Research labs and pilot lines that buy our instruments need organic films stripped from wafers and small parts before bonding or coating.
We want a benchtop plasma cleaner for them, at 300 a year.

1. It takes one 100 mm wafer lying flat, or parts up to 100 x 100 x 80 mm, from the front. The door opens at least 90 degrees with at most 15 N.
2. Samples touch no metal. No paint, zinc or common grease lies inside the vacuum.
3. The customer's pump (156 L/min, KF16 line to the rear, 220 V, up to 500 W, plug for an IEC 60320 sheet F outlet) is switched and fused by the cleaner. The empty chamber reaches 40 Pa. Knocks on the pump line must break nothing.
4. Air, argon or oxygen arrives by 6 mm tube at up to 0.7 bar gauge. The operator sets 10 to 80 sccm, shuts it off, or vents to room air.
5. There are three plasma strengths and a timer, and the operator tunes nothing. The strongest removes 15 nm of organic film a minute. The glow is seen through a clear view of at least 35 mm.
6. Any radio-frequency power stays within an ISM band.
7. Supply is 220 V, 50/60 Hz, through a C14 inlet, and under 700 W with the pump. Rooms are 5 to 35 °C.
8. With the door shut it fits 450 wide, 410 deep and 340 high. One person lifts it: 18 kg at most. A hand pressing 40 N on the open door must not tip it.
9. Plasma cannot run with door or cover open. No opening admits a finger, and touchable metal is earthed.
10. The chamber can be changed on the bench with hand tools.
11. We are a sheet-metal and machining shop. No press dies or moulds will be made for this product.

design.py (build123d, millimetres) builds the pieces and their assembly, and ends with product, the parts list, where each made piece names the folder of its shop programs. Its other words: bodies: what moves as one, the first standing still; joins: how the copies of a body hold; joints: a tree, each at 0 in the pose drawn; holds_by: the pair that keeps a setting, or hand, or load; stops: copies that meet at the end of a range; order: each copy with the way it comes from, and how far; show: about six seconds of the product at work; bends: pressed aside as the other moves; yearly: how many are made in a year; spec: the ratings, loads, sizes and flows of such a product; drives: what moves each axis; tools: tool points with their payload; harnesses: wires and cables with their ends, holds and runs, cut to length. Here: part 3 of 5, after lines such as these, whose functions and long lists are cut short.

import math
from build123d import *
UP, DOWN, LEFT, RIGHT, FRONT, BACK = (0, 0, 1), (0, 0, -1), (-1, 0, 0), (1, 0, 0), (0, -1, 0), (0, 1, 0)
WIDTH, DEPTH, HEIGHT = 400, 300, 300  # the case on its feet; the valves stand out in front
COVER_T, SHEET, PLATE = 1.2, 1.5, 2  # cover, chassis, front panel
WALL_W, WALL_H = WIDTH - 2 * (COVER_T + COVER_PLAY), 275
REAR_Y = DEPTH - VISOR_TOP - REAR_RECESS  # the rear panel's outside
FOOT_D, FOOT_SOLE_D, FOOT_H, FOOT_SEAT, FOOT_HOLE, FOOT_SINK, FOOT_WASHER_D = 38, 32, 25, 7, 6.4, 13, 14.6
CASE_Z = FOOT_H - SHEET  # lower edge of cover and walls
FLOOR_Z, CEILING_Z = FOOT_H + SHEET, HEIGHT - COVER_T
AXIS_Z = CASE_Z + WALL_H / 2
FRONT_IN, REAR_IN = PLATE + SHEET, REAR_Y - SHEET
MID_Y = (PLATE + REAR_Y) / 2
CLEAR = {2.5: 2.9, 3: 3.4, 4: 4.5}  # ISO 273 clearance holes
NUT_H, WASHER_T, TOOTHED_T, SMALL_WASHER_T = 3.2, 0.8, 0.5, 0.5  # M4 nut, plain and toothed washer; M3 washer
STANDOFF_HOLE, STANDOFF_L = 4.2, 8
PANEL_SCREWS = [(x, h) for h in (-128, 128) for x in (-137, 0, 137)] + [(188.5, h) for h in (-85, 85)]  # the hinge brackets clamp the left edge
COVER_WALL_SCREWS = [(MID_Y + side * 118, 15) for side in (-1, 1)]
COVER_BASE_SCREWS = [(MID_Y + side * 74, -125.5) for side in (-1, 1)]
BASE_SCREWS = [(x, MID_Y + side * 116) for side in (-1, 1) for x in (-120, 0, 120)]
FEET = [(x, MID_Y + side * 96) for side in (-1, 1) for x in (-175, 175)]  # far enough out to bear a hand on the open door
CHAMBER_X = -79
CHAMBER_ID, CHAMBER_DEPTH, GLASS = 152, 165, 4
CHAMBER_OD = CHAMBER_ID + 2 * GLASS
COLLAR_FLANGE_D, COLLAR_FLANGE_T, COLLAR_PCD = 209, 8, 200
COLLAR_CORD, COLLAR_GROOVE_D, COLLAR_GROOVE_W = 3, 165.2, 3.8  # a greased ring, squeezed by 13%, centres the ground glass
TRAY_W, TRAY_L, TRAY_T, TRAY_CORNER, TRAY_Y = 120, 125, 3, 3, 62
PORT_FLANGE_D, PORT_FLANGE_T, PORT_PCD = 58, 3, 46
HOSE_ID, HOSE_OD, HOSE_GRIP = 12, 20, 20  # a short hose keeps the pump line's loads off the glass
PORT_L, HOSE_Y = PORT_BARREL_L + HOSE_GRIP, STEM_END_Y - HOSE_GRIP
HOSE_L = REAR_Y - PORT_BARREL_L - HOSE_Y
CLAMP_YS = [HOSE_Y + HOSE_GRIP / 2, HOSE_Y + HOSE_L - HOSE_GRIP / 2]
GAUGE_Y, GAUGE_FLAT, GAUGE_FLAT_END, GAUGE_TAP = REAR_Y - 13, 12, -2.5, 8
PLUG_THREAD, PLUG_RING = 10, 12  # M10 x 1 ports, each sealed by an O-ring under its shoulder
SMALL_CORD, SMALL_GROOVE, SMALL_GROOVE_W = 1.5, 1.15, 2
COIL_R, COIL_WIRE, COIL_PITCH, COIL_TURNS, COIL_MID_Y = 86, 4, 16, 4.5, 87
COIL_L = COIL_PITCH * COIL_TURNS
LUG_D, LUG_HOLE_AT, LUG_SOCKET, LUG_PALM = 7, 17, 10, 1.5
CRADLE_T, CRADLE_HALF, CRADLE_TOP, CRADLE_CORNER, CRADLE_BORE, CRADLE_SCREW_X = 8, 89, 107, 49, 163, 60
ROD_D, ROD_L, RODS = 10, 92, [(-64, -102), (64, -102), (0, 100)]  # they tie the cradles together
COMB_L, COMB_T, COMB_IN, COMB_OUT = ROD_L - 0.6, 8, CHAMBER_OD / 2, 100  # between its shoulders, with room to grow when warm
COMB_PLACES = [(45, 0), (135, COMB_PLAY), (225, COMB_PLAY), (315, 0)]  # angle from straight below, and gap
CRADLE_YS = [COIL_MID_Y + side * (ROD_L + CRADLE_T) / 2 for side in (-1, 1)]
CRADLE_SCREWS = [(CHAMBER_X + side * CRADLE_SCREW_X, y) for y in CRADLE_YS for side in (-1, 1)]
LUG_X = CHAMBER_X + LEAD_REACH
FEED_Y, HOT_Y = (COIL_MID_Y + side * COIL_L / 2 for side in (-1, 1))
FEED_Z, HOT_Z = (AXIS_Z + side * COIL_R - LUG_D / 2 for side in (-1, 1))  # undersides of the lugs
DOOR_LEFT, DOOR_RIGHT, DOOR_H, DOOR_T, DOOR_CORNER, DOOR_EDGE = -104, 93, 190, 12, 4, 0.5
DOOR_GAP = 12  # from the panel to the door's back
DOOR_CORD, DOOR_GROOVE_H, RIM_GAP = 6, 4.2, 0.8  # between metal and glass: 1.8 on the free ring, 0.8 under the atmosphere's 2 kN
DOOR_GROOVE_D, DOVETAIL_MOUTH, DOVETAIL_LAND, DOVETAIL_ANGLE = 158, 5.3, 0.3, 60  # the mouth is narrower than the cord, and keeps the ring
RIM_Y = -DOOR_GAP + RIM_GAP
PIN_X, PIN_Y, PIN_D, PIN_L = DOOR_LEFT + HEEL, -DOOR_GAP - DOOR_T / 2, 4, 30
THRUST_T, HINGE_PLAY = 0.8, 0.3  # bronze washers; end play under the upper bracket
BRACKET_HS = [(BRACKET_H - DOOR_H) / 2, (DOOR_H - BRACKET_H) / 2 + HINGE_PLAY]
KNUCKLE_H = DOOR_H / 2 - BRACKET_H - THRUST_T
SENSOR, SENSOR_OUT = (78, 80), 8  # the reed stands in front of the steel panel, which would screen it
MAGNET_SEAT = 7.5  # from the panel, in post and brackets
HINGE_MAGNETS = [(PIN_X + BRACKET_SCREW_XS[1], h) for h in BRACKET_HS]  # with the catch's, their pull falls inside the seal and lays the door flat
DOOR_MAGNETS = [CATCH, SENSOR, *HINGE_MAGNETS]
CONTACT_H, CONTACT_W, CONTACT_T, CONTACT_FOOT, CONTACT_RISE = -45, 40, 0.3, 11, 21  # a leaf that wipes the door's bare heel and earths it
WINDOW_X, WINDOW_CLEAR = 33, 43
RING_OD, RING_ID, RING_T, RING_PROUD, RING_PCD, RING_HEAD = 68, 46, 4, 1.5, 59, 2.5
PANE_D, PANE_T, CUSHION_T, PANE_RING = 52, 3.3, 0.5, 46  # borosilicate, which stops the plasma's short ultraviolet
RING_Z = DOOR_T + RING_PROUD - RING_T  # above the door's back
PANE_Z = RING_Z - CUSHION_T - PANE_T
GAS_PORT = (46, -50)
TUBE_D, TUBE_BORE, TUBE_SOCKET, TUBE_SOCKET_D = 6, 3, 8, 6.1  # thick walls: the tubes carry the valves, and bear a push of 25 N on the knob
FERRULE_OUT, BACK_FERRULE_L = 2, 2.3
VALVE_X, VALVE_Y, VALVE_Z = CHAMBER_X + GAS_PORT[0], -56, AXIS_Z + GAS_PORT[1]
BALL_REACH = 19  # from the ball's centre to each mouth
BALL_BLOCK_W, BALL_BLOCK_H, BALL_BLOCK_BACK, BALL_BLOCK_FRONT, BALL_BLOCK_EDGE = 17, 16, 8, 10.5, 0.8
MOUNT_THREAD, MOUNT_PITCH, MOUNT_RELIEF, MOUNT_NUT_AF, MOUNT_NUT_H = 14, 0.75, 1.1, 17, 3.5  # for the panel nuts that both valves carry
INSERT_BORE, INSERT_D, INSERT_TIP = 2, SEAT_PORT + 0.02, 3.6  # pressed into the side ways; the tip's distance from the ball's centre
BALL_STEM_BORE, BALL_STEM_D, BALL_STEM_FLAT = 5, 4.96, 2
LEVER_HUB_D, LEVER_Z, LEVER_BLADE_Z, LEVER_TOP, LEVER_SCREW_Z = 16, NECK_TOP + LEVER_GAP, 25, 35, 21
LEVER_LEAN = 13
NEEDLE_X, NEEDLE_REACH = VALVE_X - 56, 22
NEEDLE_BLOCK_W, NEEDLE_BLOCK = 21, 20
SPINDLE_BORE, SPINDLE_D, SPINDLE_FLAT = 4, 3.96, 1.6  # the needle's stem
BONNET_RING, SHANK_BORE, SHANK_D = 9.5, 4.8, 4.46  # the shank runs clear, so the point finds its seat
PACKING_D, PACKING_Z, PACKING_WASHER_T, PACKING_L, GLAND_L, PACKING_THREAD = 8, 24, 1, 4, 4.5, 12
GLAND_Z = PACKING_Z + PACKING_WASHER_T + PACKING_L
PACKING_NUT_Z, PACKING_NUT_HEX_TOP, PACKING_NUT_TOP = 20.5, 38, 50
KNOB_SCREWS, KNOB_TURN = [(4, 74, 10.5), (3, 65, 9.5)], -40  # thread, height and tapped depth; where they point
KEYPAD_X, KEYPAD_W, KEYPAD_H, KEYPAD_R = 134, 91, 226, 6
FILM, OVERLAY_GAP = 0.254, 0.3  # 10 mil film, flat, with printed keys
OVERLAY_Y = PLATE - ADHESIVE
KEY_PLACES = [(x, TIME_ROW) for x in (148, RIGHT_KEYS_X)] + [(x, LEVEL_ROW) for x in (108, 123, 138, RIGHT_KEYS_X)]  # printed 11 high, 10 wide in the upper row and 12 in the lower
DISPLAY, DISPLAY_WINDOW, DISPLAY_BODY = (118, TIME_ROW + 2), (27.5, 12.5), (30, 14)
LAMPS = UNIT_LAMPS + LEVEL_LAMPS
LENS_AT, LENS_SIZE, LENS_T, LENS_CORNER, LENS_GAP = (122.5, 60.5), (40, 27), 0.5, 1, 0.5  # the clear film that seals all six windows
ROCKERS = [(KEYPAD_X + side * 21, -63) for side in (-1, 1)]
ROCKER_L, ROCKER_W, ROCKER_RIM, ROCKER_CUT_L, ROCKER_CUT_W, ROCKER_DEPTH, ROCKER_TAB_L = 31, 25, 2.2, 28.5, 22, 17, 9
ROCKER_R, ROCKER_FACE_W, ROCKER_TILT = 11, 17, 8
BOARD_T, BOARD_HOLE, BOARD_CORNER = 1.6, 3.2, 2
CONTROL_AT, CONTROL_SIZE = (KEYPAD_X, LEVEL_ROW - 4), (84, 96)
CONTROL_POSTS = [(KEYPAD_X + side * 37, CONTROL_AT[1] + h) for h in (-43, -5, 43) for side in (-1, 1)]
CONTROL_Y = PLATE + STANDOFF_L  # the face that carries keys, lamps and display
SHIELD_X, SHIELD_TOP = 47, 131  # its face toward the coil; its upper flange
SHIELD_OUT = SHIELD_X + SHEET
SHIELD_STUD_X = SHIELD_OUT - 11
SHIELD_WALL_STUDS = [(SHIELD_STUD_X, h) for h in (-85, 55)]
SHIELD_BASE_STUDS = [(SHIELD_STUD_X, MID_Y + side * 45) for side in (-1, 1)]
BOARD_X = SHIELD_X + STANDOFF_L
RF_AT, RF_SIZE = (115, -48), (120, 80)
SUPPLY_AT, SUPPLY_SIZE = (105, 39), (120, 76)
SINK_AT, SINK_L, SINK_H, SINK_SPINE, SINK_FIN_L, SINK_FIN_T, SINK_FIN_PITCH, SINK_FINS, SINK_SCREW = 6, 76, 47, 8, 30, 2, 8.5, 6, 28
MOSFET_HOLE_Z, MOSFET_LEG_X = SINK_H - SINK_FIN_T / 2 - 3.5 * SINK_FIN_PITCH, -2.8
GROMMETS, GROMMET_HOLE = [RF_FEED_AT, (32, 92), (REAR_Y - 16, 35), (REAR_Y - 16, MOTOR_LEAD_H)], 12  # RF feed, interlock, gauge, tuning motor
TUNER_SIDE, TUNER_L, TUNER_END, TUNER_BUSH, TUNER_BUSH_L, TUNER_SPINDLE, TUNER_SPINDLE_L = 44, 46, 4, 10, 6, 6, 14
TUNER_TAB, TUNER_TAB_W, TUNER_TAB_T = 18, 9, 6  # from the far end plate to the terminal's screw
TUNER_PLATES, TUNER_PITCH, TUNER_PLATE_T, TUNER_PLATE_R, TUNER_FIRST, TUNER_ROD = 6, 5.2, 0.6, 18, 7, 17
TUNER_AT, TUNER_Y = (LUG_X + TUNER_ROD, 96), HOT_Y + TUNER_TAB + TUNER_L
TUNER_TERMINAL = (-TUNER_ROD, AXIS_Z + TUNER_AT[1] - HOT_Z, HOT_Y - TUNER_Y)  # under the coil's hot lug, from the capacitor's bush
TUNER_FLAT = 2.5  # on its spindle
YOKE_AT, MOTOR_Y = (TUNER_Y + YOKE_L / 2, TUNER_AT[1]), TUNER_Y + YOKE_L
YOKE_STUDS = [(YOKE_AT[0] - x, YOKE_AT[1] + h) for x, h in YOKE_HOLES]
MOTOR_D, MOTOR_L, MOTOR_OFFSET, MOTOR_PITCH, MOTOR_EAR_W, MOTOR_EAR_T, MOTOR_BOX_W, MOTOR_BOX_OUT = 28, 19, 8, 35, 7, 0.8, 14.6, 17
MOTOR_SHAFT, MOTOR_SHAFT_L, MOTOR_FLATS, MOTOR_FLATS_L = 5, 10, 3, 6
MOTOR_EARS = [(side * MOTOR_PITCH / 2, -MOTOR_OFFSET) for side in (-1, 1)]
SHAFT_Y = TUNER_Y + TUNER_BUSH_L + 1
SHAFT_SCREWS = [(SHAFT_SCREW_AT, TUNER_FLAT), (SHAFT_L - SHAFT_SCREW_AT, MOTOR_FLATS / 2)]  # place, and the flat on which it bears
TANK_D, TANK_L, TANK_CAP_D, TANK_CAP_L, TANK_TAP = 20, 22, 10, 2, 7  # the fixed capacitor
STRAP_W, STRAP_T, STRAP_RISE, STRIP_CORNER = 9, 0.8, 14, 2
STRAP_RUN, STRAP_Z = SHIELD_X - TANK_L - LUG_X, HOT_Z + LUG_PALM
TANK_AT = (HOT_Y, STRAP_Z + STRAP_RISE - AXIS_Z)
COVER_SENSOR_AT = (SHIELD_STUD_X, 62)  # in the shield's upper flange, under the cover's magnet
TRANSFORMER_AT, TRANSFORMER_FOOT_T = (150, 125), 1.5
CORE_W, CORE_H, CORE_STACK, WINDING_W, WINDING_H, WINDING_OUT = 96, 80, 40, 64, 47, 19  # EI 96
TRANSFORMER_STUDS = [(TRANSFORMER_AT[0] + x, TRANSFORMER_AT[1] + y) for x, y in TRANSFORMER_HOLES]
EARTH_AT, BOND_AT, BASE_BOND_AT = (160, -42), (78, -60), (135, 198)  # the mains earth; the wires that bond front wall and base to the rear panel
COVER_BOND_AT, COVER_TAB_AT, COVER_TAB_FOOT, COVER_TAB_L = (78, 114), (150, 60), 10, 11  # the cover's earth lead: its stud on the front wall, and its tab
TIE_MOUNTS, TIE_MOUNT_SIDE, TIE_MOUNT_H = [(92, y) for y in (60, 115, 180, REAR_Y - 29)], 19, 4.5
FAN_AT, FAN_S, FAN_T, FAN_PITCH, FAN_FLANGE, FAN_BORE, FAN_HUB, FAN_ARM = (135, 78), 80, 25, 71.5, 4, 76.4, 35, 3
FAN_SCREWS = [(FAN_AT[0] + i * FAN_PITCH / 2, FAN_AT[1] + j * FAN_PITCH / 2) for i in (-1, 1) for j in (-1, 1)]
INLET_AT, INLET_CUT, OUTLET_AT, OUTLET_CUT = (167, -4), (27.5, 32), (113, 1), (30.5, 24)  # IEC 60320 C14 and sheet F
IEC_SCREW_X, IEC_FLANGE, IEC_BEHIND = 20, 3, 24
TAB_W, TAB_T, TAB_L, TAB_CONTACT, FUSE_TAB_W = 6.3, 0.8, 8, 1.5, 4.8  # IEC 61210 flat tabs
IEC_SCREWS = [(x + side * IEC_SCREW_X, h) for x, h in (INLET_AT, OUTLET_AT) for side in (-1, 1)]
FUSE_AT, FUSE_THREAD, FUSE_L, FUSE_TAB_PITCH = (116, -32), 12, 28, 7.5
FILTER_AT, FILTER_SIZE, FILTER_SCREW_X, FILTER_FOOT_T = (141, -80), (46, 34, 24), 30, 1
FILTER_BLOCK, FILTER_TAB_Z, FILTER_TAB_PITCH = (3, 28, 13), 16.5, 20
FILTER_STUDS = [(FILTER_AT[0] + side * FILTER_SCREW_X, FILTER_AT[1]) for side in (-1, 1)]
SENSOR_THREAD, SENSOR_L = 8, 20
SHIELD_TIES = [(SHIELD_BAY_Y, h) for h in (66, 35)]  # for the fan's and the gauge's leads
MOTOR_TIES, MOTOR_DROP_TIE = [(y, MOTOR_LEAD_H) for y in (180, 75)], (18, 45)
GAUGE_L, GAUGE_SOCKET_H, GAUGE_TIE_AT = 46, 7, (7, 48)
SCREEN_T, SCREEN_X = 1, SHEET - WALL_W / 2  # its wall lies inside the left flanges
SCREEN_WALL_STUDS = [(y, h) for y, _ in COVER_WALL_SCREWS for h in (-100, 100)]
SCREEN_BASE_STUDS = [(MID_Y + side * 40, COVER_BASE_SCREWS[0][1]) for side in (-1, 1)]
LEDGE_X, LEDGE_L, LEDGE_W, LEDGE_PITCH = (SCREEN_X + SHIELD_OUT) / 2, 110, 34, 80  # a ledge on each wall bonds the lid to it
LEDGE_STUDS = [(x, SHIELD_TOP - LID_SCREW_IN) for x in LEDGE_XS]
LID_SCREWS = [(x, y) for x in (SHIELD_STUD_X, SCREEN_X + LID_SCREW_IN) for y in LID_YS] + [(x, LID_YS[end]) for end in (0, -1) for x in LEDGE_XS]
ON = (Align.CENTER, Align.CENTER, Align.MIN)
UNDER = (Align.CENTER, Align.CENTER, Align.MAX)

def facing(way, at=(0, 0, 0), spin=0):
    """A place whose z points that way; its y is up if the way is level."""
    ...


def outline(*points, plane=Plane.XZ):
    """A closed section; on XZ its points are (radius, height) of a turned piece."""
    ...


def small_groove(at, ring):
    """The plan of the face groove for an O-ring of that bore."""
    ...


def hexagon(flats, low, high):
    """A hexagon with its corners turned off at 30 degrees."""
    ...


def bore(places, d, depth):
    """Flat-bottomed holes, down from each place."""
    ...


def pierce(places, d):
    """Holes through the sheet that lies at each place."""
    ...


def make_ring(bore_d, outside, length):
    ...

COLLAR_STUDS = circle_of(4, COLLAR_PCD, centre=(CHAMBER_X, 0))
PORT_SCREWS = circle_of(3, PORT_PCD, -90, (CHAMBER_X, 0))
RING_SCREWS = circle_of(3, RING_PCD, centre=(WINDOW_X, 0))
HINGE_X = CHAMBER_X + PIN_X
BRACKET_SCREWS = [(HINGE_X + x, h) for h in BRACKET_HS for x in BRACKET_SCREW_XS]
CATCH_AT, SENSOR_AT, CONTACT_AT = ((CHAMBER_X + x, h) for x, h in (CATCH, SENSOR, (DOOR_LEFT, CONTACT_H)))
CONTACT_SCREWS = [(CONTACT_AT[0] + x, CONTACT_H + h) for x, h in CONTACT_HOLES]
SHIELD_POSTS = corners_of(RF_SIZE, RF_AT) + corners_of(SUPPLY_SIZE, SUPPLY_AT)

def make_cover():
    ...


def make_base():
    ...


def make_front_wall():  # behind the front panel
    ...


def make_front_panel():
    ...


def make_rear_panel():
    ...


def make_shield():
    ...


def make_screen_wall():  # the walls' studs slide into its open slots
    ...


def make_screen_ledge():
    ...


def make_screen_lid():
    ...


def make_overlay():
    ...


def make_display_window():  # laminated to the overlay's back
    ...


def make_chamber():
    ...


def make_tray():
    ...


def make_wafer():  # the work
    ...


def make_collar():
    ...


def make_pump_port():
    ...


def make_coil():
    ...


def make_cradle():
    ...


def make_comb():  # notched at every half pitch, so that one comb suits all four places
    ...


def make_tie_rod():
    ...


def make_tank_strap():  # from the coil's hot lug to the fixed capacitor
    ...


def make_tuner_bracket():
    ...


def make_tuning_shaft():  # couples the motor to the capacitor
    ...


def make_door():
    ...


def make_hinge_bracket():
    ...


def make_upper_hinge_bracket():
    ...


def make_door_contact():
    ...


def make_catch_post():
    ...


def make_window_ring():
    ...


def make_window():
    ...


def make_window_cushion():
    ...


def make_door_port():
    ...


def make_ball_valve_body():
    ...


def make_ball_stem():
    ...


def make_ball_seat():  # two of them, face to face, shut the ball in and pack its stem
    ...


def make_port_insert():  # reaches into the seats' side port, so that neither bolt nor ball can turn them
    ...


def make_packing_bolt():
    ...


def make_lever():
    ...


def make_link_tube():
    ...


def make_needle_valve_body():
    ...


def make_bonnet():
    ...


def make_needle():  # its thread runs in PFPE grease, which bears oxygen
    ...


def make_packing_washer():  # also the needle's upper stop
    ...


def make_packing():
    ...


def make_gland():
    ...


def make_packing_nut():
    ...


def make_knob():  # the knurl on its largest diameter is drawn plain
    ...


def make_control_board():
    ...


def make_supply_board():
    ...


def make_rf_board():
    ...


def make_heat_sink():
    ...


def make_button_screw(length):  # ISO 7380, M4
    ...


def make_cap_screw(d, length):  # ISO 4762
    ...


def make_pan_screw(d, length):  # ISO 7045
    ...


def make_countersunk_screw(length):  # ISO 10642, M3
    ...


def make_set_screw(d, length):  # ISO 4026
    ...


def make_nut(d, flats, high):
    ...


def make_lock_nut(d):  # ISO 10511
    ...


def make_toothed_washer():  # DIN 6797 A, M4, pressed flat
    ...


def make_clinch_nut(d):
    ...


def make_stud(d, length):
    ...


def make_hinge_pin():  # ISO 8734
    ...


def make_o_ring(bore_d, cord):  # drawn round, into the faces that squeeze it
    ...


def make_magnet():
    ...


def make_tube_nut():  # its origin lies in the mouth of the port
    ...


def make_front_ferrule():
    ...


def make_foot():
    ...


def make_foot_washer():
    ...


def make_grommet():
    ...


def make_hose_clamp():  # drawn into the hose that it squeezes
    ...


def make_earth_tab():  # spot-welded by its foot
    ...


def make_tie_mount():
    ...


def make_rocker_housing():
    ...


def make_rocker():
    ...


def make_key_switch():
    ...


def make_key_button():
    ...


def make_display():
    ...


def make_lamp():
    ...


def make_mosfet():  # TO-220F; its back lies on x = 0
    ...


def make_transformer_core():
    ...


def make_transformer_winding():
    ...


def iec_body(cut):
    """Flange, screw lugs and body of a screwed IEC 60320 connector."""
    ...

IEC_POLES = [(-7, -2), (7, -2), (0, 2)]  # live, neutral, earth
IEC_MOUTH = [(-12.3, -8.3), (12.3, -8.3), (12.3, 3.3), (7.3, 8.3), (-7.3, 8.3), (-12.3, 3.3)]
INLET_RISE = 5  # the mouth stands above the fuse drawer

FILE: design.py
def make_inlet():
    with BuildPart() as inlet:
        add(iec_body(INLET_CUT))
        extrude(outline(*IEC_MOUTH, plane=Plane((0, INLET_RISE, IEC_FLANGE))), 16.5, DOWN, mode=Mode.SUBTRACT)
        with Locations((0, INLET_RISE, IEC_FLANGE - 16.5)), Locations(*IEC_POLES):
            Box(2, 4, 15, align=ON)
        with Locations((0, INLET_RISE, -IEC_BEHIND)), Locations(*IEC_POLES):
            Box(TAB_T, TAB_W, TAB_L, align=UNDER)
        with BuildSketch(Plane((0, -10.2, IEC_FLANGE))):  # fuse drawer
            Rectangle(24, 8)
            Rectangle(23, 7, mode=Mode.SUBTRACT)
        extrude(amount=-1.5, mode=Mode.SUBTRACT)
    return inlet.part


def make_pump_socket():
    with BuildPart() as outlet:
        add(iec_body(OUTLET_CUT))
        with BuildSketch(Plane.XY.offset(IEC_FLANGE)):
            RectangleRounded(28, 20.5, 2)
            Polygon(*IEC_MOUTH, align=None, mode=Mode.SUBTRACT)
            with Locations(*IEC_POLES):
                Rectangle(2.4, 4.6)
        extrude(amount=-17, mode=Mode.SUBTRACT)
        with Locations((0, 0, -IEC_BEHIND)), Locations(*IEC_POLES):
            Box(TAB_T, TAB_W, TAB_L, align=UNDER)
    return outlet.part


def make_fuse_holder():
    with BuildPart() as holder:
        revolve(outline((0, 8), (5.5, 8), (5.5, 2.5), (7.5, 2.5), (7.5, 0), (FUSE_THREAD / 2, 0), (FUSE_THREAD / 2, -9), (5.3, -9), (5.3, -FUSE_L), (0, -FUSE_L)), Axis.Z)
        with Locations((0, 0, 8)):
            Box(8, 1.2, 1.5, align=UNDER, mode=Mode.SUBTRACT)
        with Locations((0, 0, -FUSE_L)), GridLocations(FUSE_TAB_PITCH, 0, 2, 1):
            Box(TAB_T, FUSE_TAB_W, TAB_L, align=UNDER)
    return holder.part


def make_line_filter():
    with BuildPart() as can:
        Box(*FILTER_SIZE, align=ON)
        fillet(can.edges().filter_by(Axis.Z), 3)
        with BuildSketch():
            SlotOverall(2 * FILTER_SCREW_X + 12, 14)
        extrude(amount=FILTER_FOOT_T)
        pierce([(-FILTER_SCREW_X, 0), (FILTER_SCREW_X, 0)], CLEAR[4])
        with Locations((0, 0, FILTER_TAB_Z)), PolarLocations(FILTER_SIZE[0] / 2, 2):
            Box(*FILTER_BLOCK, align=(Align.MAX, Align.CENTER, Align.CENTER), mode=Mode.SUBTRACT)
    return can.part


def make_filter_block():  # carries two tabs through the can's wall
    with BuildPart() as block:
        with Locations((FILTER_SIZE[0] / 2, 0, FILTER_TAB_Z)):
            Box(*FILTER_BLOCK, align=(Align.MAX, Align.CENTER, Align.CENTER))
            with GridLocations(0, FILTER_TAB_PITCH, 1, 2):
                Box(TAB_L, TAB_T, TAB_W, align=(Align.MIN, Align.CENTER, Align.CENTER))
    return block.part


def make_fan_frame():
    with BuildPart() as frame:
        with BuildSketch(Plane.XY, Plane.XY.offset(FAN_T - FAN_FLANGE)):
            RectangleRounded(FAN_S, FAN_S, 3.5)
        extrude(amount=FAN_FLANGE)
        Cylinder(FAN_S / 2 - 0.2, FAN_T, align=ON)
        bore([(0, 0, FAN_T)], FAN_BORE, FAN_T)
        Cylinder(FAN_HUB / 2, FAN_ARM, align=ON)  # the motor's base, on four struts
        with PolarLocations((FAN_BORE + FAN_HUB) / 4, 4):
            Box((FAN_BORE - FAN_HUB) / 2 + 2, 4.2, FAN_ARM, align=ON)
        with GridLocations(FAN_PITCH, FAN_PITCH, 2, 2):  # ribbed corners bear the through screws
            Cylinder(3.5, FAN_T, align=ON)
            Hole(2.15)
    return frame.part


def make_fan_rotor():
    low, high, tip = FAN_ARM + 0.4, FAN_T - 0.5, FAN_BORE / 2 - 1
    with BuildPart() as blade:
        for r, lean in ((FAN_HUB / 2 - 3, 48), (tip + 2, 36)):
            c, s = math.cos(math.radians(lean)), math.sin(math.radians(lean))
            half = 0.42 * (high - low) / s
            with BuildSketch(Plane((r, 0, (low + high) / 2), (0, c, s), RIGHT)):
                with BuildLine():
                    ThreePointArc((-half, 0), (0, half * 0.14 + 1), (half, 0))
                    ThreePointArc((half, 0), (0, half * 0.14), (-half, 0))
                make_face()
        loft()
        Cylinder(tip, FAN_T, align=ON, mode=Mode.INTERSECT)
    with BuildPart() as rotor:
        with Locations((0, 0, low)):
            Cylinder(FAN_HUB / 2, high - low, align=ON)
        fillet(rotor.edges().sort_by(Axis.Z)[-1], 1.4)
        with PolarLocations(0, 7):
            add(blade.part)
    return rotor.part


def make_gauge():
    with BuildPart() as gauge:
        revolve(outline((0, -6), (PLUG_THREAD / 2, -6), (PLUG_THREAD / 2, 6), (10, 6), (10, GAUGE_L), (0, GAUGE_L)), Axis.Z)
        add(hexagon(17, 0, 6))
        extrude(small_groove((0, 0, 0), PLUG_RING), SMALL_GROOVE, mode=Mode.SUBTRACT)
        bore([facing(DOWN, (0, 0, -6))], 5, 30)
        with Locations((0, 0, GAUGE_L)):  # JST XH socket
            Box(10, 5.8, GAUGE_SOCKET_H, align=ON)
    return gauge.part


def make_tuner_frame():  # two ceramic end plates; the bush earths the rotor
    with BuildPart() as frame:
        with BuildSketch(Plane.XY, Plane.XY.offset(TUNER_END - TUNER_L)):
            RectangleRounded(TUNER_SIDE, TUNER_SIDE, 3)
        extrude(amount=-TUNER_END)
        with Locations((TUNER_ROD, -TUNER_ROD), (TUNER_ROD, TUNER_ROD)):
            Cylinder(2, TUNER_L, align=UNDER)
        Cylinder(TUNER_BUSH / 2, TUNER_BUSH_L, align=ON)
        bore([(0, 0, TUNER_BUSH_L)], TUNER_SPINDLE + 0.05, TUNER_L + TUNER_BUSH_L)
        bore([(-TUNER_ROD, side * TUNER_ROD, -TUNER_END) for side in (-1, 1)], 4, TUNER_L)
    return frame.part


def make_tuner_stator():
    tab = facing(FRONT, TUNER_TERMINAL)
    with BuildPart() as stator:
        with Locations((-TUNER_ROD, -TUNER_ROD, -TUNER_END), (-TUNER_ROD, TUNER_ROD, -TUNER_END)):
            Cylinder(2, TUNER_L - TUNER_END, align=UNDER)
        with Locations(*[(-13, 0, -TUNER_FIRST - k * TUNER_PITCH) for k in range(TUNER_PLATES + 1)]):
            Box(15, 40, TUNER_PLATE_T)
        with Locations(tab), Locations((0, TUNER_TAB)):
            Box(TUNER_TAB_W, TUNER_TAB + TUNER_TAB_W / 2, TUNER_TAB_T, align=(Align.CENTER, Align.MAX, Align.MAX))
        bore([tab], 4, TUNER_TAB_T)
    return stator.part


def make_tuner_rotor():
    with BuildPart() as rotor:
        with BuildSketch(*[Plane.XY.offset(-TUNER_FIRST - (k + 0.5) * TUNER_PITCH) for k in range(TUNER_PLATES)]):
            Circle(TUNER_PLATE_R)
            Rectangle(2 * TUNER_PLATE_R, TUNER_PLATE_R, align=(Align.CENTER, Align.MIN), mode=Mode.INTERSECT)
        extrude(amount=TUNER_PLATE_T / 2, both=True)
        with Locations((0, 0, TUNER_SPINDLE_L)):
            Cylinder(TUNER_SPINDLE / 2, TUNER_L + TUNER_SPINDLE_L, align=UNDER)
        with Locations((0, -TUNER_FLAT, TUNER_BUSH_L)):
            Box(TUNER_SPINDLE, TUNER_SPINDLE, TUNER_SPINDLE_L, align=(Align.CENTER, Align.MAX, Align.MIN), mode=Mode.SUBTRACT)
    return rotor.part


def make_tuning_motor():  # its ears' face lies on z = 0
    with BuildPart() as motor:
        with Locations((0, -MOTOR_OFFSET)):
            Cylinder(MOTOR_D / 2, MOTOR_L, align=UNDER)
        fillet(motor.edges().sort_by(Axis.Z)[0], 0.8)
        with BuildSketch(), Locations((0, -MOTOR_OFFSET)):
            SlotOverall(MOTOR_PITCH + MOTOR_EAR_W, MOTOR_EAR_W)
        extrude(amount=-MOTOR_EAR_T)
        with Locations((0, -MOTOR_OFFSET, -1.5)):  # the leads' cover
            Box(MOTOR_BOX_W, MOTOR_BOX_OUT, MOTOR_L - 2.5, align=(Align.CENTER, Align.MAX, Align.MAX))
        Cylinder(4.5, 1.5, align=ON)
        pierce(MOTOR_EARS, 4.2)
        Cylinder(MOTOR_SHAFT / 2 + 0.05, 12, mode=Mode.SUBTRACT)
    return motor.part


def make_motor_shaft():
    with BuildPart() as shaft:
        with Locations((0, 0, MOTOR_SHAFT_L)):
            Cylinder(MOTOR_SHAFT / 2, MOTOR_SHAFT_L + 5.5, align=UNDER)
            with GridLocations(MOTOR_FLATS + MOTOR_SHAFT, 0, 2, 1):
                Box(MOTOR_SHAFT, MOTOR_SHAFT, MOTOR_FLATS_L, align=UNDER, mode=Mode.SUBTRACT)
    return shaft.part

def make_tank_capacitor():
    with BuildPart() as capacitor:
        with Locations((0, 0, TANK_CAP_L)):
            Cylinder(TANK_D / 2, TANK_L - 2 * TANK_CAP_L, align=ON)
        fillet(capacitor.edges().filter_by(GeomType.CIRCLE), 2)
        Cylinder(TANK_CAP_D / 2, TANK_L, align=ON)
        bore([facing(DOWN), facing(UP, (0, 0, TANK_L))], 4, TANK_TAP)
    return capacitor.part


def make_feed_post():
    high = FEED_Z - FLOOR_Z
    with BuildPart() as post:
        Cylinder(6, high, align=ON)
        chamfer(post.edges().filter_by(GeomType.CIRCLE), 0.5)
        bore([facing(DOWN), facing(UP, (0, 0, high))], 4, 8)
    return post.part


def make_coil_lug():  # its origin lies under the screw
    mouth = facing(LEFT, (-LUG_HOLE_AT, 0, LUG_D / 2))
    with BuildPart() as lug:
        with Locations(mouth):
            Cylinder(LUG_D / 2, LUG_SOCKET + 2, align=UNDER)
        with BuildSketch():
            Circle(4.5)
            Rectangle(LUG_HOLE_AT - LUG_SOCKET, 9, align=(Align.MAX, Align.CENTER))
        extrude(amount=LUG_PALM)
        bore([mouth], COIL_WIRE + 0.2, LUG_SOCKET)
        pierce([(0, 0)], 4.3)
    return lug.part


def make_reed_sensor():
    with BuildPart() as sensor:
        Cylinder(5, 1.5, align=ON)
        Cylinder(SENSOR_THREAD / 2, SENSOR_L, align=UNDER)
    return sensor.part


# ---------------------------------------------------------------- Places

def on_wall(at, y, way=FRONT, spin=0):
    return facing(way, (at[0], y, AXIS_Z + at[1]), spin)


def on_side(at, x, way=RIGHT, spin=0):
    return facing(way, (x, at[0], AXIS_Z + at[1]), spin)


def on_base(at, z, way=UP, spin=0):
    return facing(way, (*at, z), spin)


SIDES = [(-1, LEFT, RIGHT), (1, RIGHT, LEFT)]  # sign, outward, inward
CHAMBER_AT = (CHAMBER_X, 0)
DOOR = on_wall(CHAMBER_AT, -DOOR_GAP)
WINDOW = DOOR * Pos(WINDOW_X, 0, 0)
BALL_VALVE = facing(FRONT, (VALVE_X, VALVE_Y, VALVE_Z))
LEVER = BALL_VALVE * Rot(0, 0, -LEVER_LEAN)
NEEDLE_VALVE = Pos(NEEDLE_X, VALVE_Y, VALVE_Z)
KNOB = NEEDLE_VALVE * Rot(0, 0, KNOB_TURN)
TUBE_ENDS = [  # to the door, vent, both ends of the link tube, gas inlet
    BALL_VALVE * facing(DOWN, (0, 0, -BALL_REACH)), BALL_VALVE * facing(RIGHT, (BALL_REACH, 0, 0), 25), BALL_VALVE * facing(LEFT, (-BALL_REACH, 0, 0)),
    NEEDLE_VALVE * facing(RIGHT, (NEEDLE_REACH, 0, 0)), NEEDLE_VALVE * facing(LEFT, (-NEEDLE_REACH, 0, 0))]
COIL = Plane((CHAMBER_X, COIL_MID_Y - COIL_L / 2, AXIS_Z), DOWN, BACK).location
COMBS = [COIL * Rot(0, 0, angle) * Plane((COMB_IN + gap, 0, COIL_L / 2), (0, 0, flip), (0, flip, 0)).location for (angle, gap), flip in zip(COMB_PLACES, (1, -1, 1, -1))]
ROD_PLACES = [(CHAMBER_X + x, h) for x, h in RODS]
LUGS = [on_base((LUG_X, FEED_Y), FEED_Z), on_base((LUG_X, HOT_Y), HOT_Z)]
GAUGE = on_base((CHAMBER_X, GAUGE_Y), AXIS_Z + GAUGE_FLAT)
TUNER, TUNING_SHAFT = on_wall(TUNER_AT, TUNER_Y, BACK, 180), on_wall(TUNER_AT, SHAFT_Y, BACK)
MOTOR = on_wall(TUNER_AT, MOTOR_Y, spin=-90)
RF_BOARD = on_side(RF_AT, BOARD_X)
SINK = RF_BOARD * Pos(SINK_AT, 0, BOARD_T)
WINDING = on_base(TRANSFORMER_AT, FLOOR_Z + TRANSFORMER_FOOT_T + CORE_H / 2)
SHIELD_SEATS = [on_base(at, FLOOR_Z + SHEET) for at in SHIELD_BASE_STUDS] + [
    on_wall(at, y, way) for y, way in ((FRONT_IN + SHEET, BACK), (REAR_IN - SHEET, FRONT)) for at in SHIELD_WALL_STUDS] + [
    on_side(at, SHIELD_X - SHEET, LEFT) for at in YOKE_STUDS]
SCREEN_SEATS = [on_side(at, SCREEN_X + SCREEN_T) for at in SCREEN_BASE_STUDS + SCREEN_WALL_STUDS] + [
    on_wall(at, y, way) for y, way in ((FRONT_IN + SCREEN_T, BACK), (REAR_IN - SCREEN_T, FRONT)) for at in LEDGE_STUDS]
LID_Z = AXIS_Z + SHIELD_TOP
EARTH_SEATS = [on_wall(EARTH_AT, REAR_IN - k * (TOOTHED_T + TAB_T + NUT_H)) for k in (0, 1)]  # each takes a toothed washer, a ring terminal and a nut
BOND_SEATS = [on_wall(BOND_AT, REAR_IN), *[on_wall(at, FRONT_IN, BACK) for at in (BOND_AT, COVER_BOND_AT)], on_base(BASE_BOND_AT, FLOOR_Z)]
COVER_TAB = on_base(COVER_TAB_AT, CEILING_Z, DOWN)
DOOR_SENSOR, COVER_SENSOR = on_wall(SENSOR_AT, -SENSOR_OUT), on_base(COVER_SENSOR_AT, AXIS_Z + SHIELD_TOP)
WALL_TIES = [on_wall(GAUGE_TIE_AT, REAR_IN, spin=90), *[on_side(at, SHIELD_OUT, spin=90) for at in SHIELD_TIES + MOTOR_TIES], on_side(MOTOR_DROP_TIE, SHIELD_OUT)]
ROCKER_SEATS = [on_wall(at, OVERLAY_Y - FILM, spin=90) for at in ROCKERS]
ROCKER_PIVOTS = [seat * Location((0, 0, ROCKER_RIM / 2), (0, -ROCKER_TILT, 0)) for seat in ROCKER_SEATS]
TRAY_Z = AXIS_Z - math.sqrt(CHAMBER_ID ** 2 - TRAY_W ** 2) / 2

if __name__ == "__main__":
    clinch_nut, standoff, stud, nut = make_clinch_nut(4), make_ring(3, STANDOFF_HOLE, STANDOFF_L), make_stud(4, 10), make_nut(4, 7, NUT_H)
    lock_nut, small_nut, washer, small_washer = make_lock_nut(4), make_lock_nut(3), make_ring(4.3, 9, WASHER_T), make_ring(3.2, 7, SMALL_WASHER_T)
    button_8, button_12, button_16, button_35 = (make_button_screw(length) for length in (8, 12, 16, 35))
    toothed_washer, filter_block, grommet, tie_mount = make_toothed_washer(), make_filter_block(), make_grommet(), make_tie_mount()
    board_screw, small_screw, post_screw = make_pan_screw(3, 6), make_pan_screw(3, 8), make_pan_screw(4, 8)
    foot, foot_washer, foot_screw, foot_nut = make_foot(), make_foot_washer(), make_pan_screw(6, 16), make_clinch_nut(6)
    cap_screw, ring_screw, socket_screw, collar_stud = make_cap_screw(4, 10), make_cap_screw(2.5, 6), make_countersunk_screw(10), make_stud(3, 15)
    reed_sensor, sensor_nut, tank_screw = make_reed_sensor(), make_nut(SENSOR_THREAD, 10, 2), make_pan_screw(4, 6)
    cradle, comb, tie_rod, coil_lug, hose_clamp, set_screw = make_cradle(), make_comb(), make_tie_rod(), make_coil_lug(), make_hose_clamp(), make_set_screw(3, 6)
    hinge_pin, thrust_washer, magnet = make_hinge_pin(), make_ring(4.3, 9, THRUST_T), make_magnet()
    ball_seat, mount_nut, plug_ring = make_ball_seat(), make_nut(MOUNT_THREAD, MOUNT_NUT_AF, MOUNT_NUT_H), make_o_ring(PLUG_RING, SMALL_CORD)
    port_insert, tube_nut, front_ferrule, back_ferrule = make_port_insert(), make_tube_nut(), make_front_ferrule(), make_ring(TUBE_D, 8.8, BACK_FERRULE_L)
    rocker_housing, rocker, key_switch, key_button, lamp = make_rocker_housing(), make_rocker(), make_key_switch(), make_key_button(), make_lamp()

    assembly = Compound(children=[
        Pos(0, 0, FOOT_H) * make_base(),  # Base-1
        *[on_base(at, FLOOR_Z) * clinch_nut for at in BASE_SCREWS],  # Base nut
        *[on_base(at, FLOOR_Z) * foot_nut for at in FEET],  # Foot nut
        *[on_side(at, side * (WALL_W / 2 - SHEET), inward) * clinch_nut for side, _, inward in SIDES for at in COVER_BASE_SCREWS],  # Flange nut
        *[on_base(at, FOOT_H) * foot for at in FEET],  # Foot
        *[on_base(at, FOOT_H) * foot_washer for at in FEET],  # Foot washer
        *[on_base(at, FOOT_H - FOOT_SEAT, DOWN) * foot_screw for at in FEET],  # Foot screw
        on_wall((0, 0), PLATE) * make_front_wall(),  # Front wall-1
        on_wall((0, 0), REAR_Y) * make_rear_panel(),  # Rear panel-1
        *[on_side(at, side * (WALL_W / 2 - SHEET), inward) * clinch_nut for at in COVER_WALL_SCREWS for side, _, inward in SIDES],  # Flange nut
        *[on_base(at, CASE_Z, DOWN) * button_8 for at in BASE_SCREWS],  # Base screw
        on_wall((0, 0), PLATE) * make_front_panel(),  # Front panel-1
        *[on_wall(at, FRONT_IN, BACK) * clinch_nut for at in PANEL_SCREWS + CONTACT_SCREWS],  # Wall nut
        *[on_wall(at, 0) * button_8 for at in PANEL_SCREWS],  # Panel screw
        Pos(0, 0, HEIGHT) * make_cover(),  # Cover-1
        COVER_TAB * make_earth_tab(),  # Earth tab-1
        on_base(COVER_SENSOR_AT, CEILING_Z, DOWN) * magnet,  # Cover magnet-1
        *[on_side(at, side * WIDTH / 2, outward) * button_8 for side, outward, _ in SIDES for at in COVER_BASE_SCREWS + COVER_WALL_SCREWS],  # Cover screw
        on_side((0, 0), SHIELD_OUT) * make_shield(),  # Shield-1
        *[on_base(at, FOOT_H) * stud for at in SHIELD_BASE_STUDS],  # Shield stud
        *[on_wall(at, y, way) * stud for y, way in ((PLATE, BACK), (REAR_Y, FRONT)) for at in SHIELD_WALL_STUDS],  # Shield stud
        *[on_side(at, SHIELD_OUT, LEFT) * stud for at in YOKE_STUDS],  # Shield stud
        *[seat * toothed_washer for seat in SHIELD_SEATS],  # Shield washer
        *[seat * Pos(0, 0, TOOTHED_T) * nut for seat in SHIELD_SEATS],  # Shield nut
        *[on_side(at, SHIELD_OUT) * grommet for at in GROMMETS],  # Grommet
        *[on_base(at, FLOOR_Z) * tie_mount for at in TIE_MOUNTS],  # Tie mount
        *[place * tie_mount for place in WALL_TIES],  # Tie mount
        on_side((MID_Y, SHIELD_TOP), SCREEN_X, spin=90) * make_screen_wall(),  # Screen wall-1
        *[on_base((LEDGE_X, y), LID_Z, DOWN, spin) * make_screen_ledge() for y, spin in ((FRONT_IN, 90), (REAR_IN, -90))],  # Screen ledge
        *[seat * Pos(0, 0, -SCREEN_T - SHEET) * stud for seat in SCREEN_SEATS],  # Screen stud
        *[seat * toothed_washer for seat in SCREEN_SEATS],  # Screen washer
        *[seat * Pos(0, 0, TOOTHED_T) * nut for seat in SCREEN_SEATS],  # Screen nut
        on_base((LEDGE_X, MID_Y), LID_Z) * make_screen_lid(),  # Screen lid-1
        *[on_base((x, y), LID_Z - (SHEET if x == SHIELD_STUD_X else SCREEN_T), DOWN) * clinch_nut for x, y in LID_SCREWS],  # Lid nut
        *[on_base(at, LID_Z + SCREEN_T) * button_8 for at in LID_SCREWS],  # Lid screw

        on_wall(CHAMBER_AT, RIM_Y, BACK) * make_chamber(),  # Chamber-1
        Pos(CHAMBER_X, TRAY_Y, TRAY_Z) * make_tray(),  # Tray-1
        Pos(CHAMBER_X, TRAY_Y, TRAY_Z + TRAY_T) * make_wafer(),  # Wafer-1
        on_wall(CHAMBER_AT, FRONT_IN) * make_collar(),  # Collar-1
        on_wall(CHAMBER_AT, FRONT_IN + COLLAR_FLANGE_T / 2) * make_o_ring(CHAMBER_OD, COLLAR_CORD),  # Collar O-ring-1
        *[on_wall(at, PLATE, BACK) * collar_stud for at in COLLAR_STUDS],  # Collar stud
        *[on_wall(at, FRONT_IN + COLLAR_FLANGE_T, BACK) * small_washer for at in COLLAR_STUDS],  # Collar washer
        *[on_wall(at, FRONT_IN + COLLAR_FLANGE_T + SMALL_WASHER_T, BACK) * small_nut for at in COLLAR_STUDS],  # Collar nut
        on_wall(CHAMBER_AT, REAR_Y, BACK) * make_pump_port(),  # Pump port-1
        *[on_wall(at, REAR_IN) * clinch_nut for at in PORT_SCREWS],  # Port nut
        *[on_wall(at, REAR_Y + PORT_FLANGE_T, BACK) * washer for at in PORT_SCREWS],  # Port washer
        *[on_wall(at, REAR_Y + PORT_FLANGE_T + WASHER_T, BACK) * button_8 for at in PORT_SCREWS],  # Port screw
        on_wall(CHAMBER_AT, HOSE_Y, BACK) * make_ring(HOSE_ID, HOSE_OD, HOSE_L),  # Stem hose-1
        *[on_wall(CHAMBER_AT, y) * hose_clamp for y in CLAMP_YS],  # Hose clamp
        GAUGE * make_gauge(),  # Vacuum gauge-1
        GAUGE * Pos(0, 0, SMALL_GROOVE / 2) * plug_ring,  # Plug O-ring-1

        COIL * make_coil(),  # RF coil-1
        *[place * comb for place in COMBS],  # Comb
        *[on_wall(CHAMBER_AT, y) * cradle for y in CRADLE_YS],  # Cradle
        *[on_wall(at, COIL_MID_Y) * tie_rod for at in ROD_PLACES],  # Tie rod
        *[on_wall(at, y + way[1] * CRADLE_T / 2, way) * button_16 for y, way in zip(CRADLE_YS, (FRONT, BACK)) for at in ROD_PLACES],  # Rod screw
        *[on_base(at, FOOT_H, DOWN) * button_12 for at in CRADLE_SCREWS],  # Cradle screw
        *[place * coil_lug for place in LUGS],  # Coil lug
        *[place * Pos(0, 0, LUG_PALM + ring) * post_screw for place, ring in zip(LUGS, (TAB_T, STRAP_T))],  # Lug screw
        on_base((LUG_X, FEED_Y), FLOOR_Z) * make_feed_post(),  # Feed post-1
        on_base((LUG_X, FEED_Y), FOOT_H, DOWN) * button_8,  # Post screw-1
        TUNER * make_tuner_frame(),  # Tuning capacitor-1
        TUNER * make_tuner_stator(),  # Tuning stator-1
        TUNER * make_tuner_rotor(),  # Tuning rotor-1
        on_side(YOKE_AT, SHIELD_X, LEFT) * make_tuner_bracket(),  # Tuner bracket-1
        TUNER * Pos(0, 0, SHEET) * make_nut(TUNER_BUSH, 12, 2),  # Tuner nut-1
        TUNING_SHAFT * make_tuning_shaft(),  # Tuning shaft-1
        *[TUNING_SHAFT * facing(BACK, (0, flat + 6, z)) * set_screw for z, flat in SHAFT_SCREWS],  # Shaft screw
        MOTOR * make_tuning_motor(),  # Tuning motor-1
        MOTOR * make_motor_shaft(),  # Motor shaft-1
        *[MOTOR * facing(DOWN, (*at, -MOTOR_EAR_T)) * small_screw for at in MOTOR_EARS],  # Motor screw
        *[MOTOR * Pos(*at, SHEET) * small_nut for at in MOTOR_EARS],  # Motor nut
        on_side(TANK_AT, SHIELD_X, LEFT) * make_tank_capacitor(),  # Tank capacitor-1
        Pos(LUG_X, HOT_Y, STRAP_Z) * make_tank_strap(),  # Tank strap-1
        *[on_side(TANK_AT, x, way) * tank_screw for x, way in ((SHIELD_OUT, RIGHT), (SHIELD_X - TANK_L - STRAP_T, LEFT))],  # Capacitor screw

        on_wall((HINGE_X, BRACKET_HS[0]), 0) * make_hinge_bracket(),  # Hinge bracket-1
        on_wall((HINGE_X, BRACKET_HS[1]), 0) * make_upper_hinge_bracket(),  # Upper hinge bracket-1
        *[on_wall(at, FRONT_IN, BACK) * toothed_washer for at in BRACKET_SCREWS],  # Bracket washer
        *[on_wall(at, FRONT_IN + TOOTHED_T, BACK) * cap_screw for at in BRACKET_SCREWS],  # Bracket screw
        *[on_wall((CHAMBER_X + x, h), -MAGNET_SEAT) * magnet for x, h in HINGE_MAGNETS],  # Bracket magnet
        on_wall(CONTACT_AT, 0) * make_door_contact(),  # Door contact-1
        *[on_wall(at, -CONTACT_T) * button_8 for at in CONTACT_SCREWS],  # Contact screw
        *[on_base((HINGE_X, PIN_Y), AXIS_Z - way[2] * DOOR_H / 2, way) * hinge_pin for way in (UP, DOWN)],  # Hinge pin
        *[on_base((HINGE_X, PIN_Y), AXIS_Z + way[2] * KNUCKLE_H, way) * thrust_washer for way in (DOWN, UP)],  # Thrust washer
        on_wall(CATCH_AT, 0) * make_catch_post(),  # Catch post-1
        on_wall(CATCH_AT, -MAGNET_SEAT) * magnet,  # Catch magnet-1
        on_wall(CATCH_AT, FRONT_IN, BACK) * toothed_washer,  # Catch washer-1
        on_wall(CATCH_AT, FRONT_IN + TOOTHED_T, BACK) * cap_screw,  # Catch screw-1
        DOOR_SENSOR * reed_sensor,  # Door sensor-1
        on_wall(SENSOR_AT, 0) * sensor_nut,  # Sensor nut-1
        on_wall(SENSOR_AT, FRONT_IN, BACK) * sensor_nut,  # Sensor nut-2
        DOOR * make_door(),  # Door-1
        DOOR * Pos(0, 0, (DOOR_GROOVE_H - RIM_GAP) / 2) * make_o_ring(DOOR_GROOVE_D - DOOR_CORD, DOOR_CORD),  # Door O-ring-1
        *[DOOR * Pos(*at) * magnet for at in DOOR_MAGNETS],  # Door magnet
        WINDOW * Pos(0, 0, PANE_Z - SMALL_GROOVE / 2) * make_o_ring(PANE_RING, SMALL_CORD),  # Window O-ring-1
        WINDOW * Pos(0, 0, PANE_Z) * make_window(),  # Window-1
        WINDOW * Pos(0, 0, RING_Z - CUSHION_T) * make_window_cushion(),  # Window cushion-1
        WINDOW * Pos(0, 0, RING_Z) * make_window_ring(),  # Window ring-1
        *[DOOR * Pos(x, h, RING_Z + RING_T - RING_HEAD) * ring_screw for x, h in RING_SCREWS],  # Window screw
        DOOR * Pos(*GAS_PORT, DOOR_T) * make_door_port(),  # Door port-1
        DOOR * Pos(*GAS_PORT, DOOR_T - SMALL_GROOVE / 2) * plug_ring,  # Plug O-ring-2

        BALL_VALVE * make_ball_valve_body(),  # Three-way valve body-1
        *[BALL_VALVE * facing(way) * ball_seat for way in (DOWN, UP)],  # Ball seat
        *[BALL_VALVE * facing(way, Vector(way) * INSERT_TIP) * port_insert for way in (LEFT, RIGHT)],  # Port insert
        BALL_VALVE * make_packing_bolt(),  # Packing bolt-1
        BALL_VALVE * Pos(0, 0, BALL_BLOCK_FRONT) * mount_nut,  # Valve mount nut-1
        LEVER * make_ball_stem(),  # Ball stem-1
        LEVER * make_lever(),  # Lever-1
        LEVER * facing(FRONT, (0, -BALL_STEM_FLAT - 5, LEVER_SCREW_Z)) * make_set_screw(3, 5),  # Lever screw-1
        facing(RIGHT, (NEEDLE_X + NEEDLE_REACH - TUBE_SOCKET, VALVE_Y, VALVE_Z)) * make_link_tube(),  # Link tube-1
        *[place * tube_nut for place in TUBE_ENDS],  # Tube nut
        *[place * front_ferrule for place in TUBE_ENDS],  # Front ferrule
        *[place * Pos(0, 0, FERRULE_OUT) * back_ferrule for place in TUBE_ENDS],  # Back ferrule
        NEEDLE_VALVE * make_needle_valve_body(),  # Needle valve body-1
        NEEDLE_VALVE * Pos(0, 0, (NEEDLE_BLOCK - SMALL_GROOVE) / 2) * make_o_ring(BONNET_RING, SMALL_CORD),  # Bonnet O-ring-1
        NEEDLE_VALVE * Rot(0, 0, -20) * make_bonnet(),  # Bonnet-1
        NEEDLE_VALVE * Pos(0, 0, PACKING_Z) * make_packing_washer(),  # Packing washer-1
        NEEDLE_VALVE * Pos(0, 0, PACKING_Z + PACKING_WASHER_T) * make_packing(),  # Packing-1
        NEEDLE_VALVE * Pos(0, 0, GLAND_Z) * make_gland(),  # Gland-1
        NEEDLE_VALVE * Rot(0, 0, -10) * make_packing_nut(),  # Packing nut-1
        NEEDLE_VALVE * Location((0, 0, PACKING_NUT_HEX_TOP), (0, 0, 15)) * mount_nut,  # Valve mount nut-2
        KNOB * make_needle(),  # Needle-1
        KNOB * make_knob(),  # Knob-1
        KNOB * facing(RIGHT, (SPINDLE_FLAT + 8, 0, KNOB_SCREWS[0][1])) * make_set_screw(4, 8),  # Knob screw-1
        KNOB * facing(RIGHT, (SPINDLE_FLAT + 6, 0, KNOB_SCREWS[1][1])) * set_screw,  # Knob lock screw-1

        on_wall((KEYPAD_X, 0), OVERLAY_Y) * make_overlay(),  # Overlay-1
        on_wall(LENS_AT, OVERLAY_Y + LENS_T) * make_display_window(),  # Display window-1
        *[place * rocker_housing for place in ROCKER_SEATS],  # Rocker switch
        *[place * rocker for place in ROCKER_PIVOTS],  # Rocker
        on_wall(CONTROL_AT, CONTROL_Y + BOARD_T) * make_control_board(),  # Control board-1
        *[on_wall(at, PLATE, BACK) * standoff for at in CONTROL_POSTS],  # Control standoff
        *[on_wall(at, CONTROL_Y + BOARD_T, BACK) * board_screw for at in CONTROL_POSTS],  # Control screw
        *[on_wall(at, CONTROL_Y) * key_switch for at in KEY_PLACES],  # Key switch
        *[on_wall(at, CONTROL_Y) * key_button for at in KEY_PLACES],  # Key button
        *[on_wall(at, CONTROL_Y) * lamp for at in LAMPS],  # Lamp
        on_wall(DISPLAY, CONTROL_Y) * make_display(),  # Display-1

        RF_BOARD * make_rf_board(),  # RF board-1
        on_side(SUPPLY_AT, BOARD_X) * make_supply_board(),  # Supply board-1
        *[on_side(at, SHIELD_X) * standoff for at in SHIELD_POSTS],  # Board standoff
        *[on_side(at, BOARD_X + BOARD_T) * board_screw for at in SHIELD_POSTS],  # Board screw
        SINK * make_heat_sink(),  # Heat sink-1
        *[SINK * facing(DOWN, (SINK_SPINE / 2, side * SINK_SCREW, -BOARD_T)) * small_screw for side in (-1, 1)],  # Sink screw
        SINK * make_mosfet(),  # MOSFET-1
        SINK * facing(LEFT, (-2.6, 0, MOSFET_HOLE_Z)) * small_screw,  # MOSFET screw-1
        COVER_SENSOR * reed_sensor,  # Cover sensor-1
        COVER_SENSOR * facing(DOWN, (0, 0, -SHEET)) * sensor_nut,  # Sensor nut-3
        on_base(TRANSFORMER_AT, FLOOR_Z) * make_transformer_core(),  # Transformer core-1
        WINDING * make_transformer_winding(),  # Transformer winding-1
        *[on_base(at, FOOT_H) * stud for at in TRANSFORMER_STUDS],  # Transformer stud
        *[on_base(at, FLOOR_Z + TRANSFORMER_FOOT_T) * toothed_washer for at in TRANSFORMER_STUDS],  # Transformer washer
        *[on_base(at, FLOOR_Z + TRANSFORMER_FOOT_T + TOOTHED_T) * nut for at in TRANSFORMER_STUDS],  # Transformer nut
        on_wall(EARTH_AT, REAR_Y) * make_stud(4, 15),  # Earth stud-1
        *[seat * Pos(0, 0, -SHEET) * stud for seat in BOND_SEATS],  # Bond stud
        *[seat * toothed_washer for seat in EARTH_SEATS + BOND_SEATS],  # Earth washer

        *[seat * Pos(0, 0, TOOTHED_T + TAB_T) * nut for seat in EARTH_SEATS + BOND_SEATS],  # Earth nut
        on_wall(FAN_AT, REAR_IN) * make_fan_frame(),  # Fan frame-1
        on_wall(FAN_AT, REAR_IN) * make_fan_rotor(),  # Fan rotor-1
        *[on_wall(at, REAR_Y, BACK) * button_35 for at in FAN_SCREWS],  # Fan screw
        *[on_wall(at, REAR_IN - FAN_T) * lock_nut for at in FAN_SCREWS],  # Fan nut
        on_wall(INLET_AT, REAR_Y, BACK) * make_inlet(),  # Mains inlet-1
        on_wall(OUTLET_AT, REAR_Y, BACK) * make_pump_socket(),  # Pump socket-1
        *[on_wall(at, REAR_Y + IEC_FLANGE, BACK) * socket_screw for at in IEC_SCREWS],  # Socket screw
        *[on_wall(at, REAR_IN, spin=30) * small_nut for at in IEC_SCREWS],  # Socket nut
        on_wall(FUSE_AT, REAR_Y, BACK) * make_fuse_holder(),  # Fuse holder-1
        on_wall(FUSE_AT, REAR_IN) * make_nut(FUSE_THREAD, 14, 2),  # Fuse nut-1
        on_wall(FILTER_AT, REAR_IN) * make_line_filter(),  # Line filter-1
        *[on_wall(FILTER_AT, REAR_IN, spin=spin) * filter_block for spin in (0, 180)],  # Filter block
        *[on_wall(at, REAR_Y) * stud for at in FILTER_STUDS],  # Filter stud
        *[on_wall(at, REAR_IN - FILTER_FOOT_T) * toothed_washer for at in FILTER_STUDS],  # Filter washer
        *[on_wall(at, REAR_IN - FILTER_FOOT_T - TOOTHED_T) * nut for at in FILTER_STUDS],  # Filter nut
    ])


# ---------------------------------------------------------------- Product

def copies(name, last, first=1):
    return [f"{name}-{k}" for k in range(first, last + 1)]


def male(d, pitch, start, end):
    return {"male": True, "d": d, "pitch": pitch, "from": list(start), "to": list(end)}


def female(d, pitch, start, end):
    return {**male(d, pitch, start, end), "male": False}


def along_z(low, high):
    return (0, 0, low), (0, 0, high)


def made(folder, material, finish, **more):
    return {"folder": folder, "material": material, "finish": finish, **more}


def unit(name, material, finish, grams, **more):
    return {"bought": name, "material": material, "finish": finish, "grams": grams, **more}


def standard(size, *names, **more):
    return {name: {"bought": size, **more} for name in names}


def panel_nut(d, pitch, flats, high, grams):
    return unit(f"thin panel nut M{d}x{pitch}, hexagon {flats}, {high} thick, brass", "brass", "nickel", grams, threads=[female(d, pitch, *along_z(0, high))])
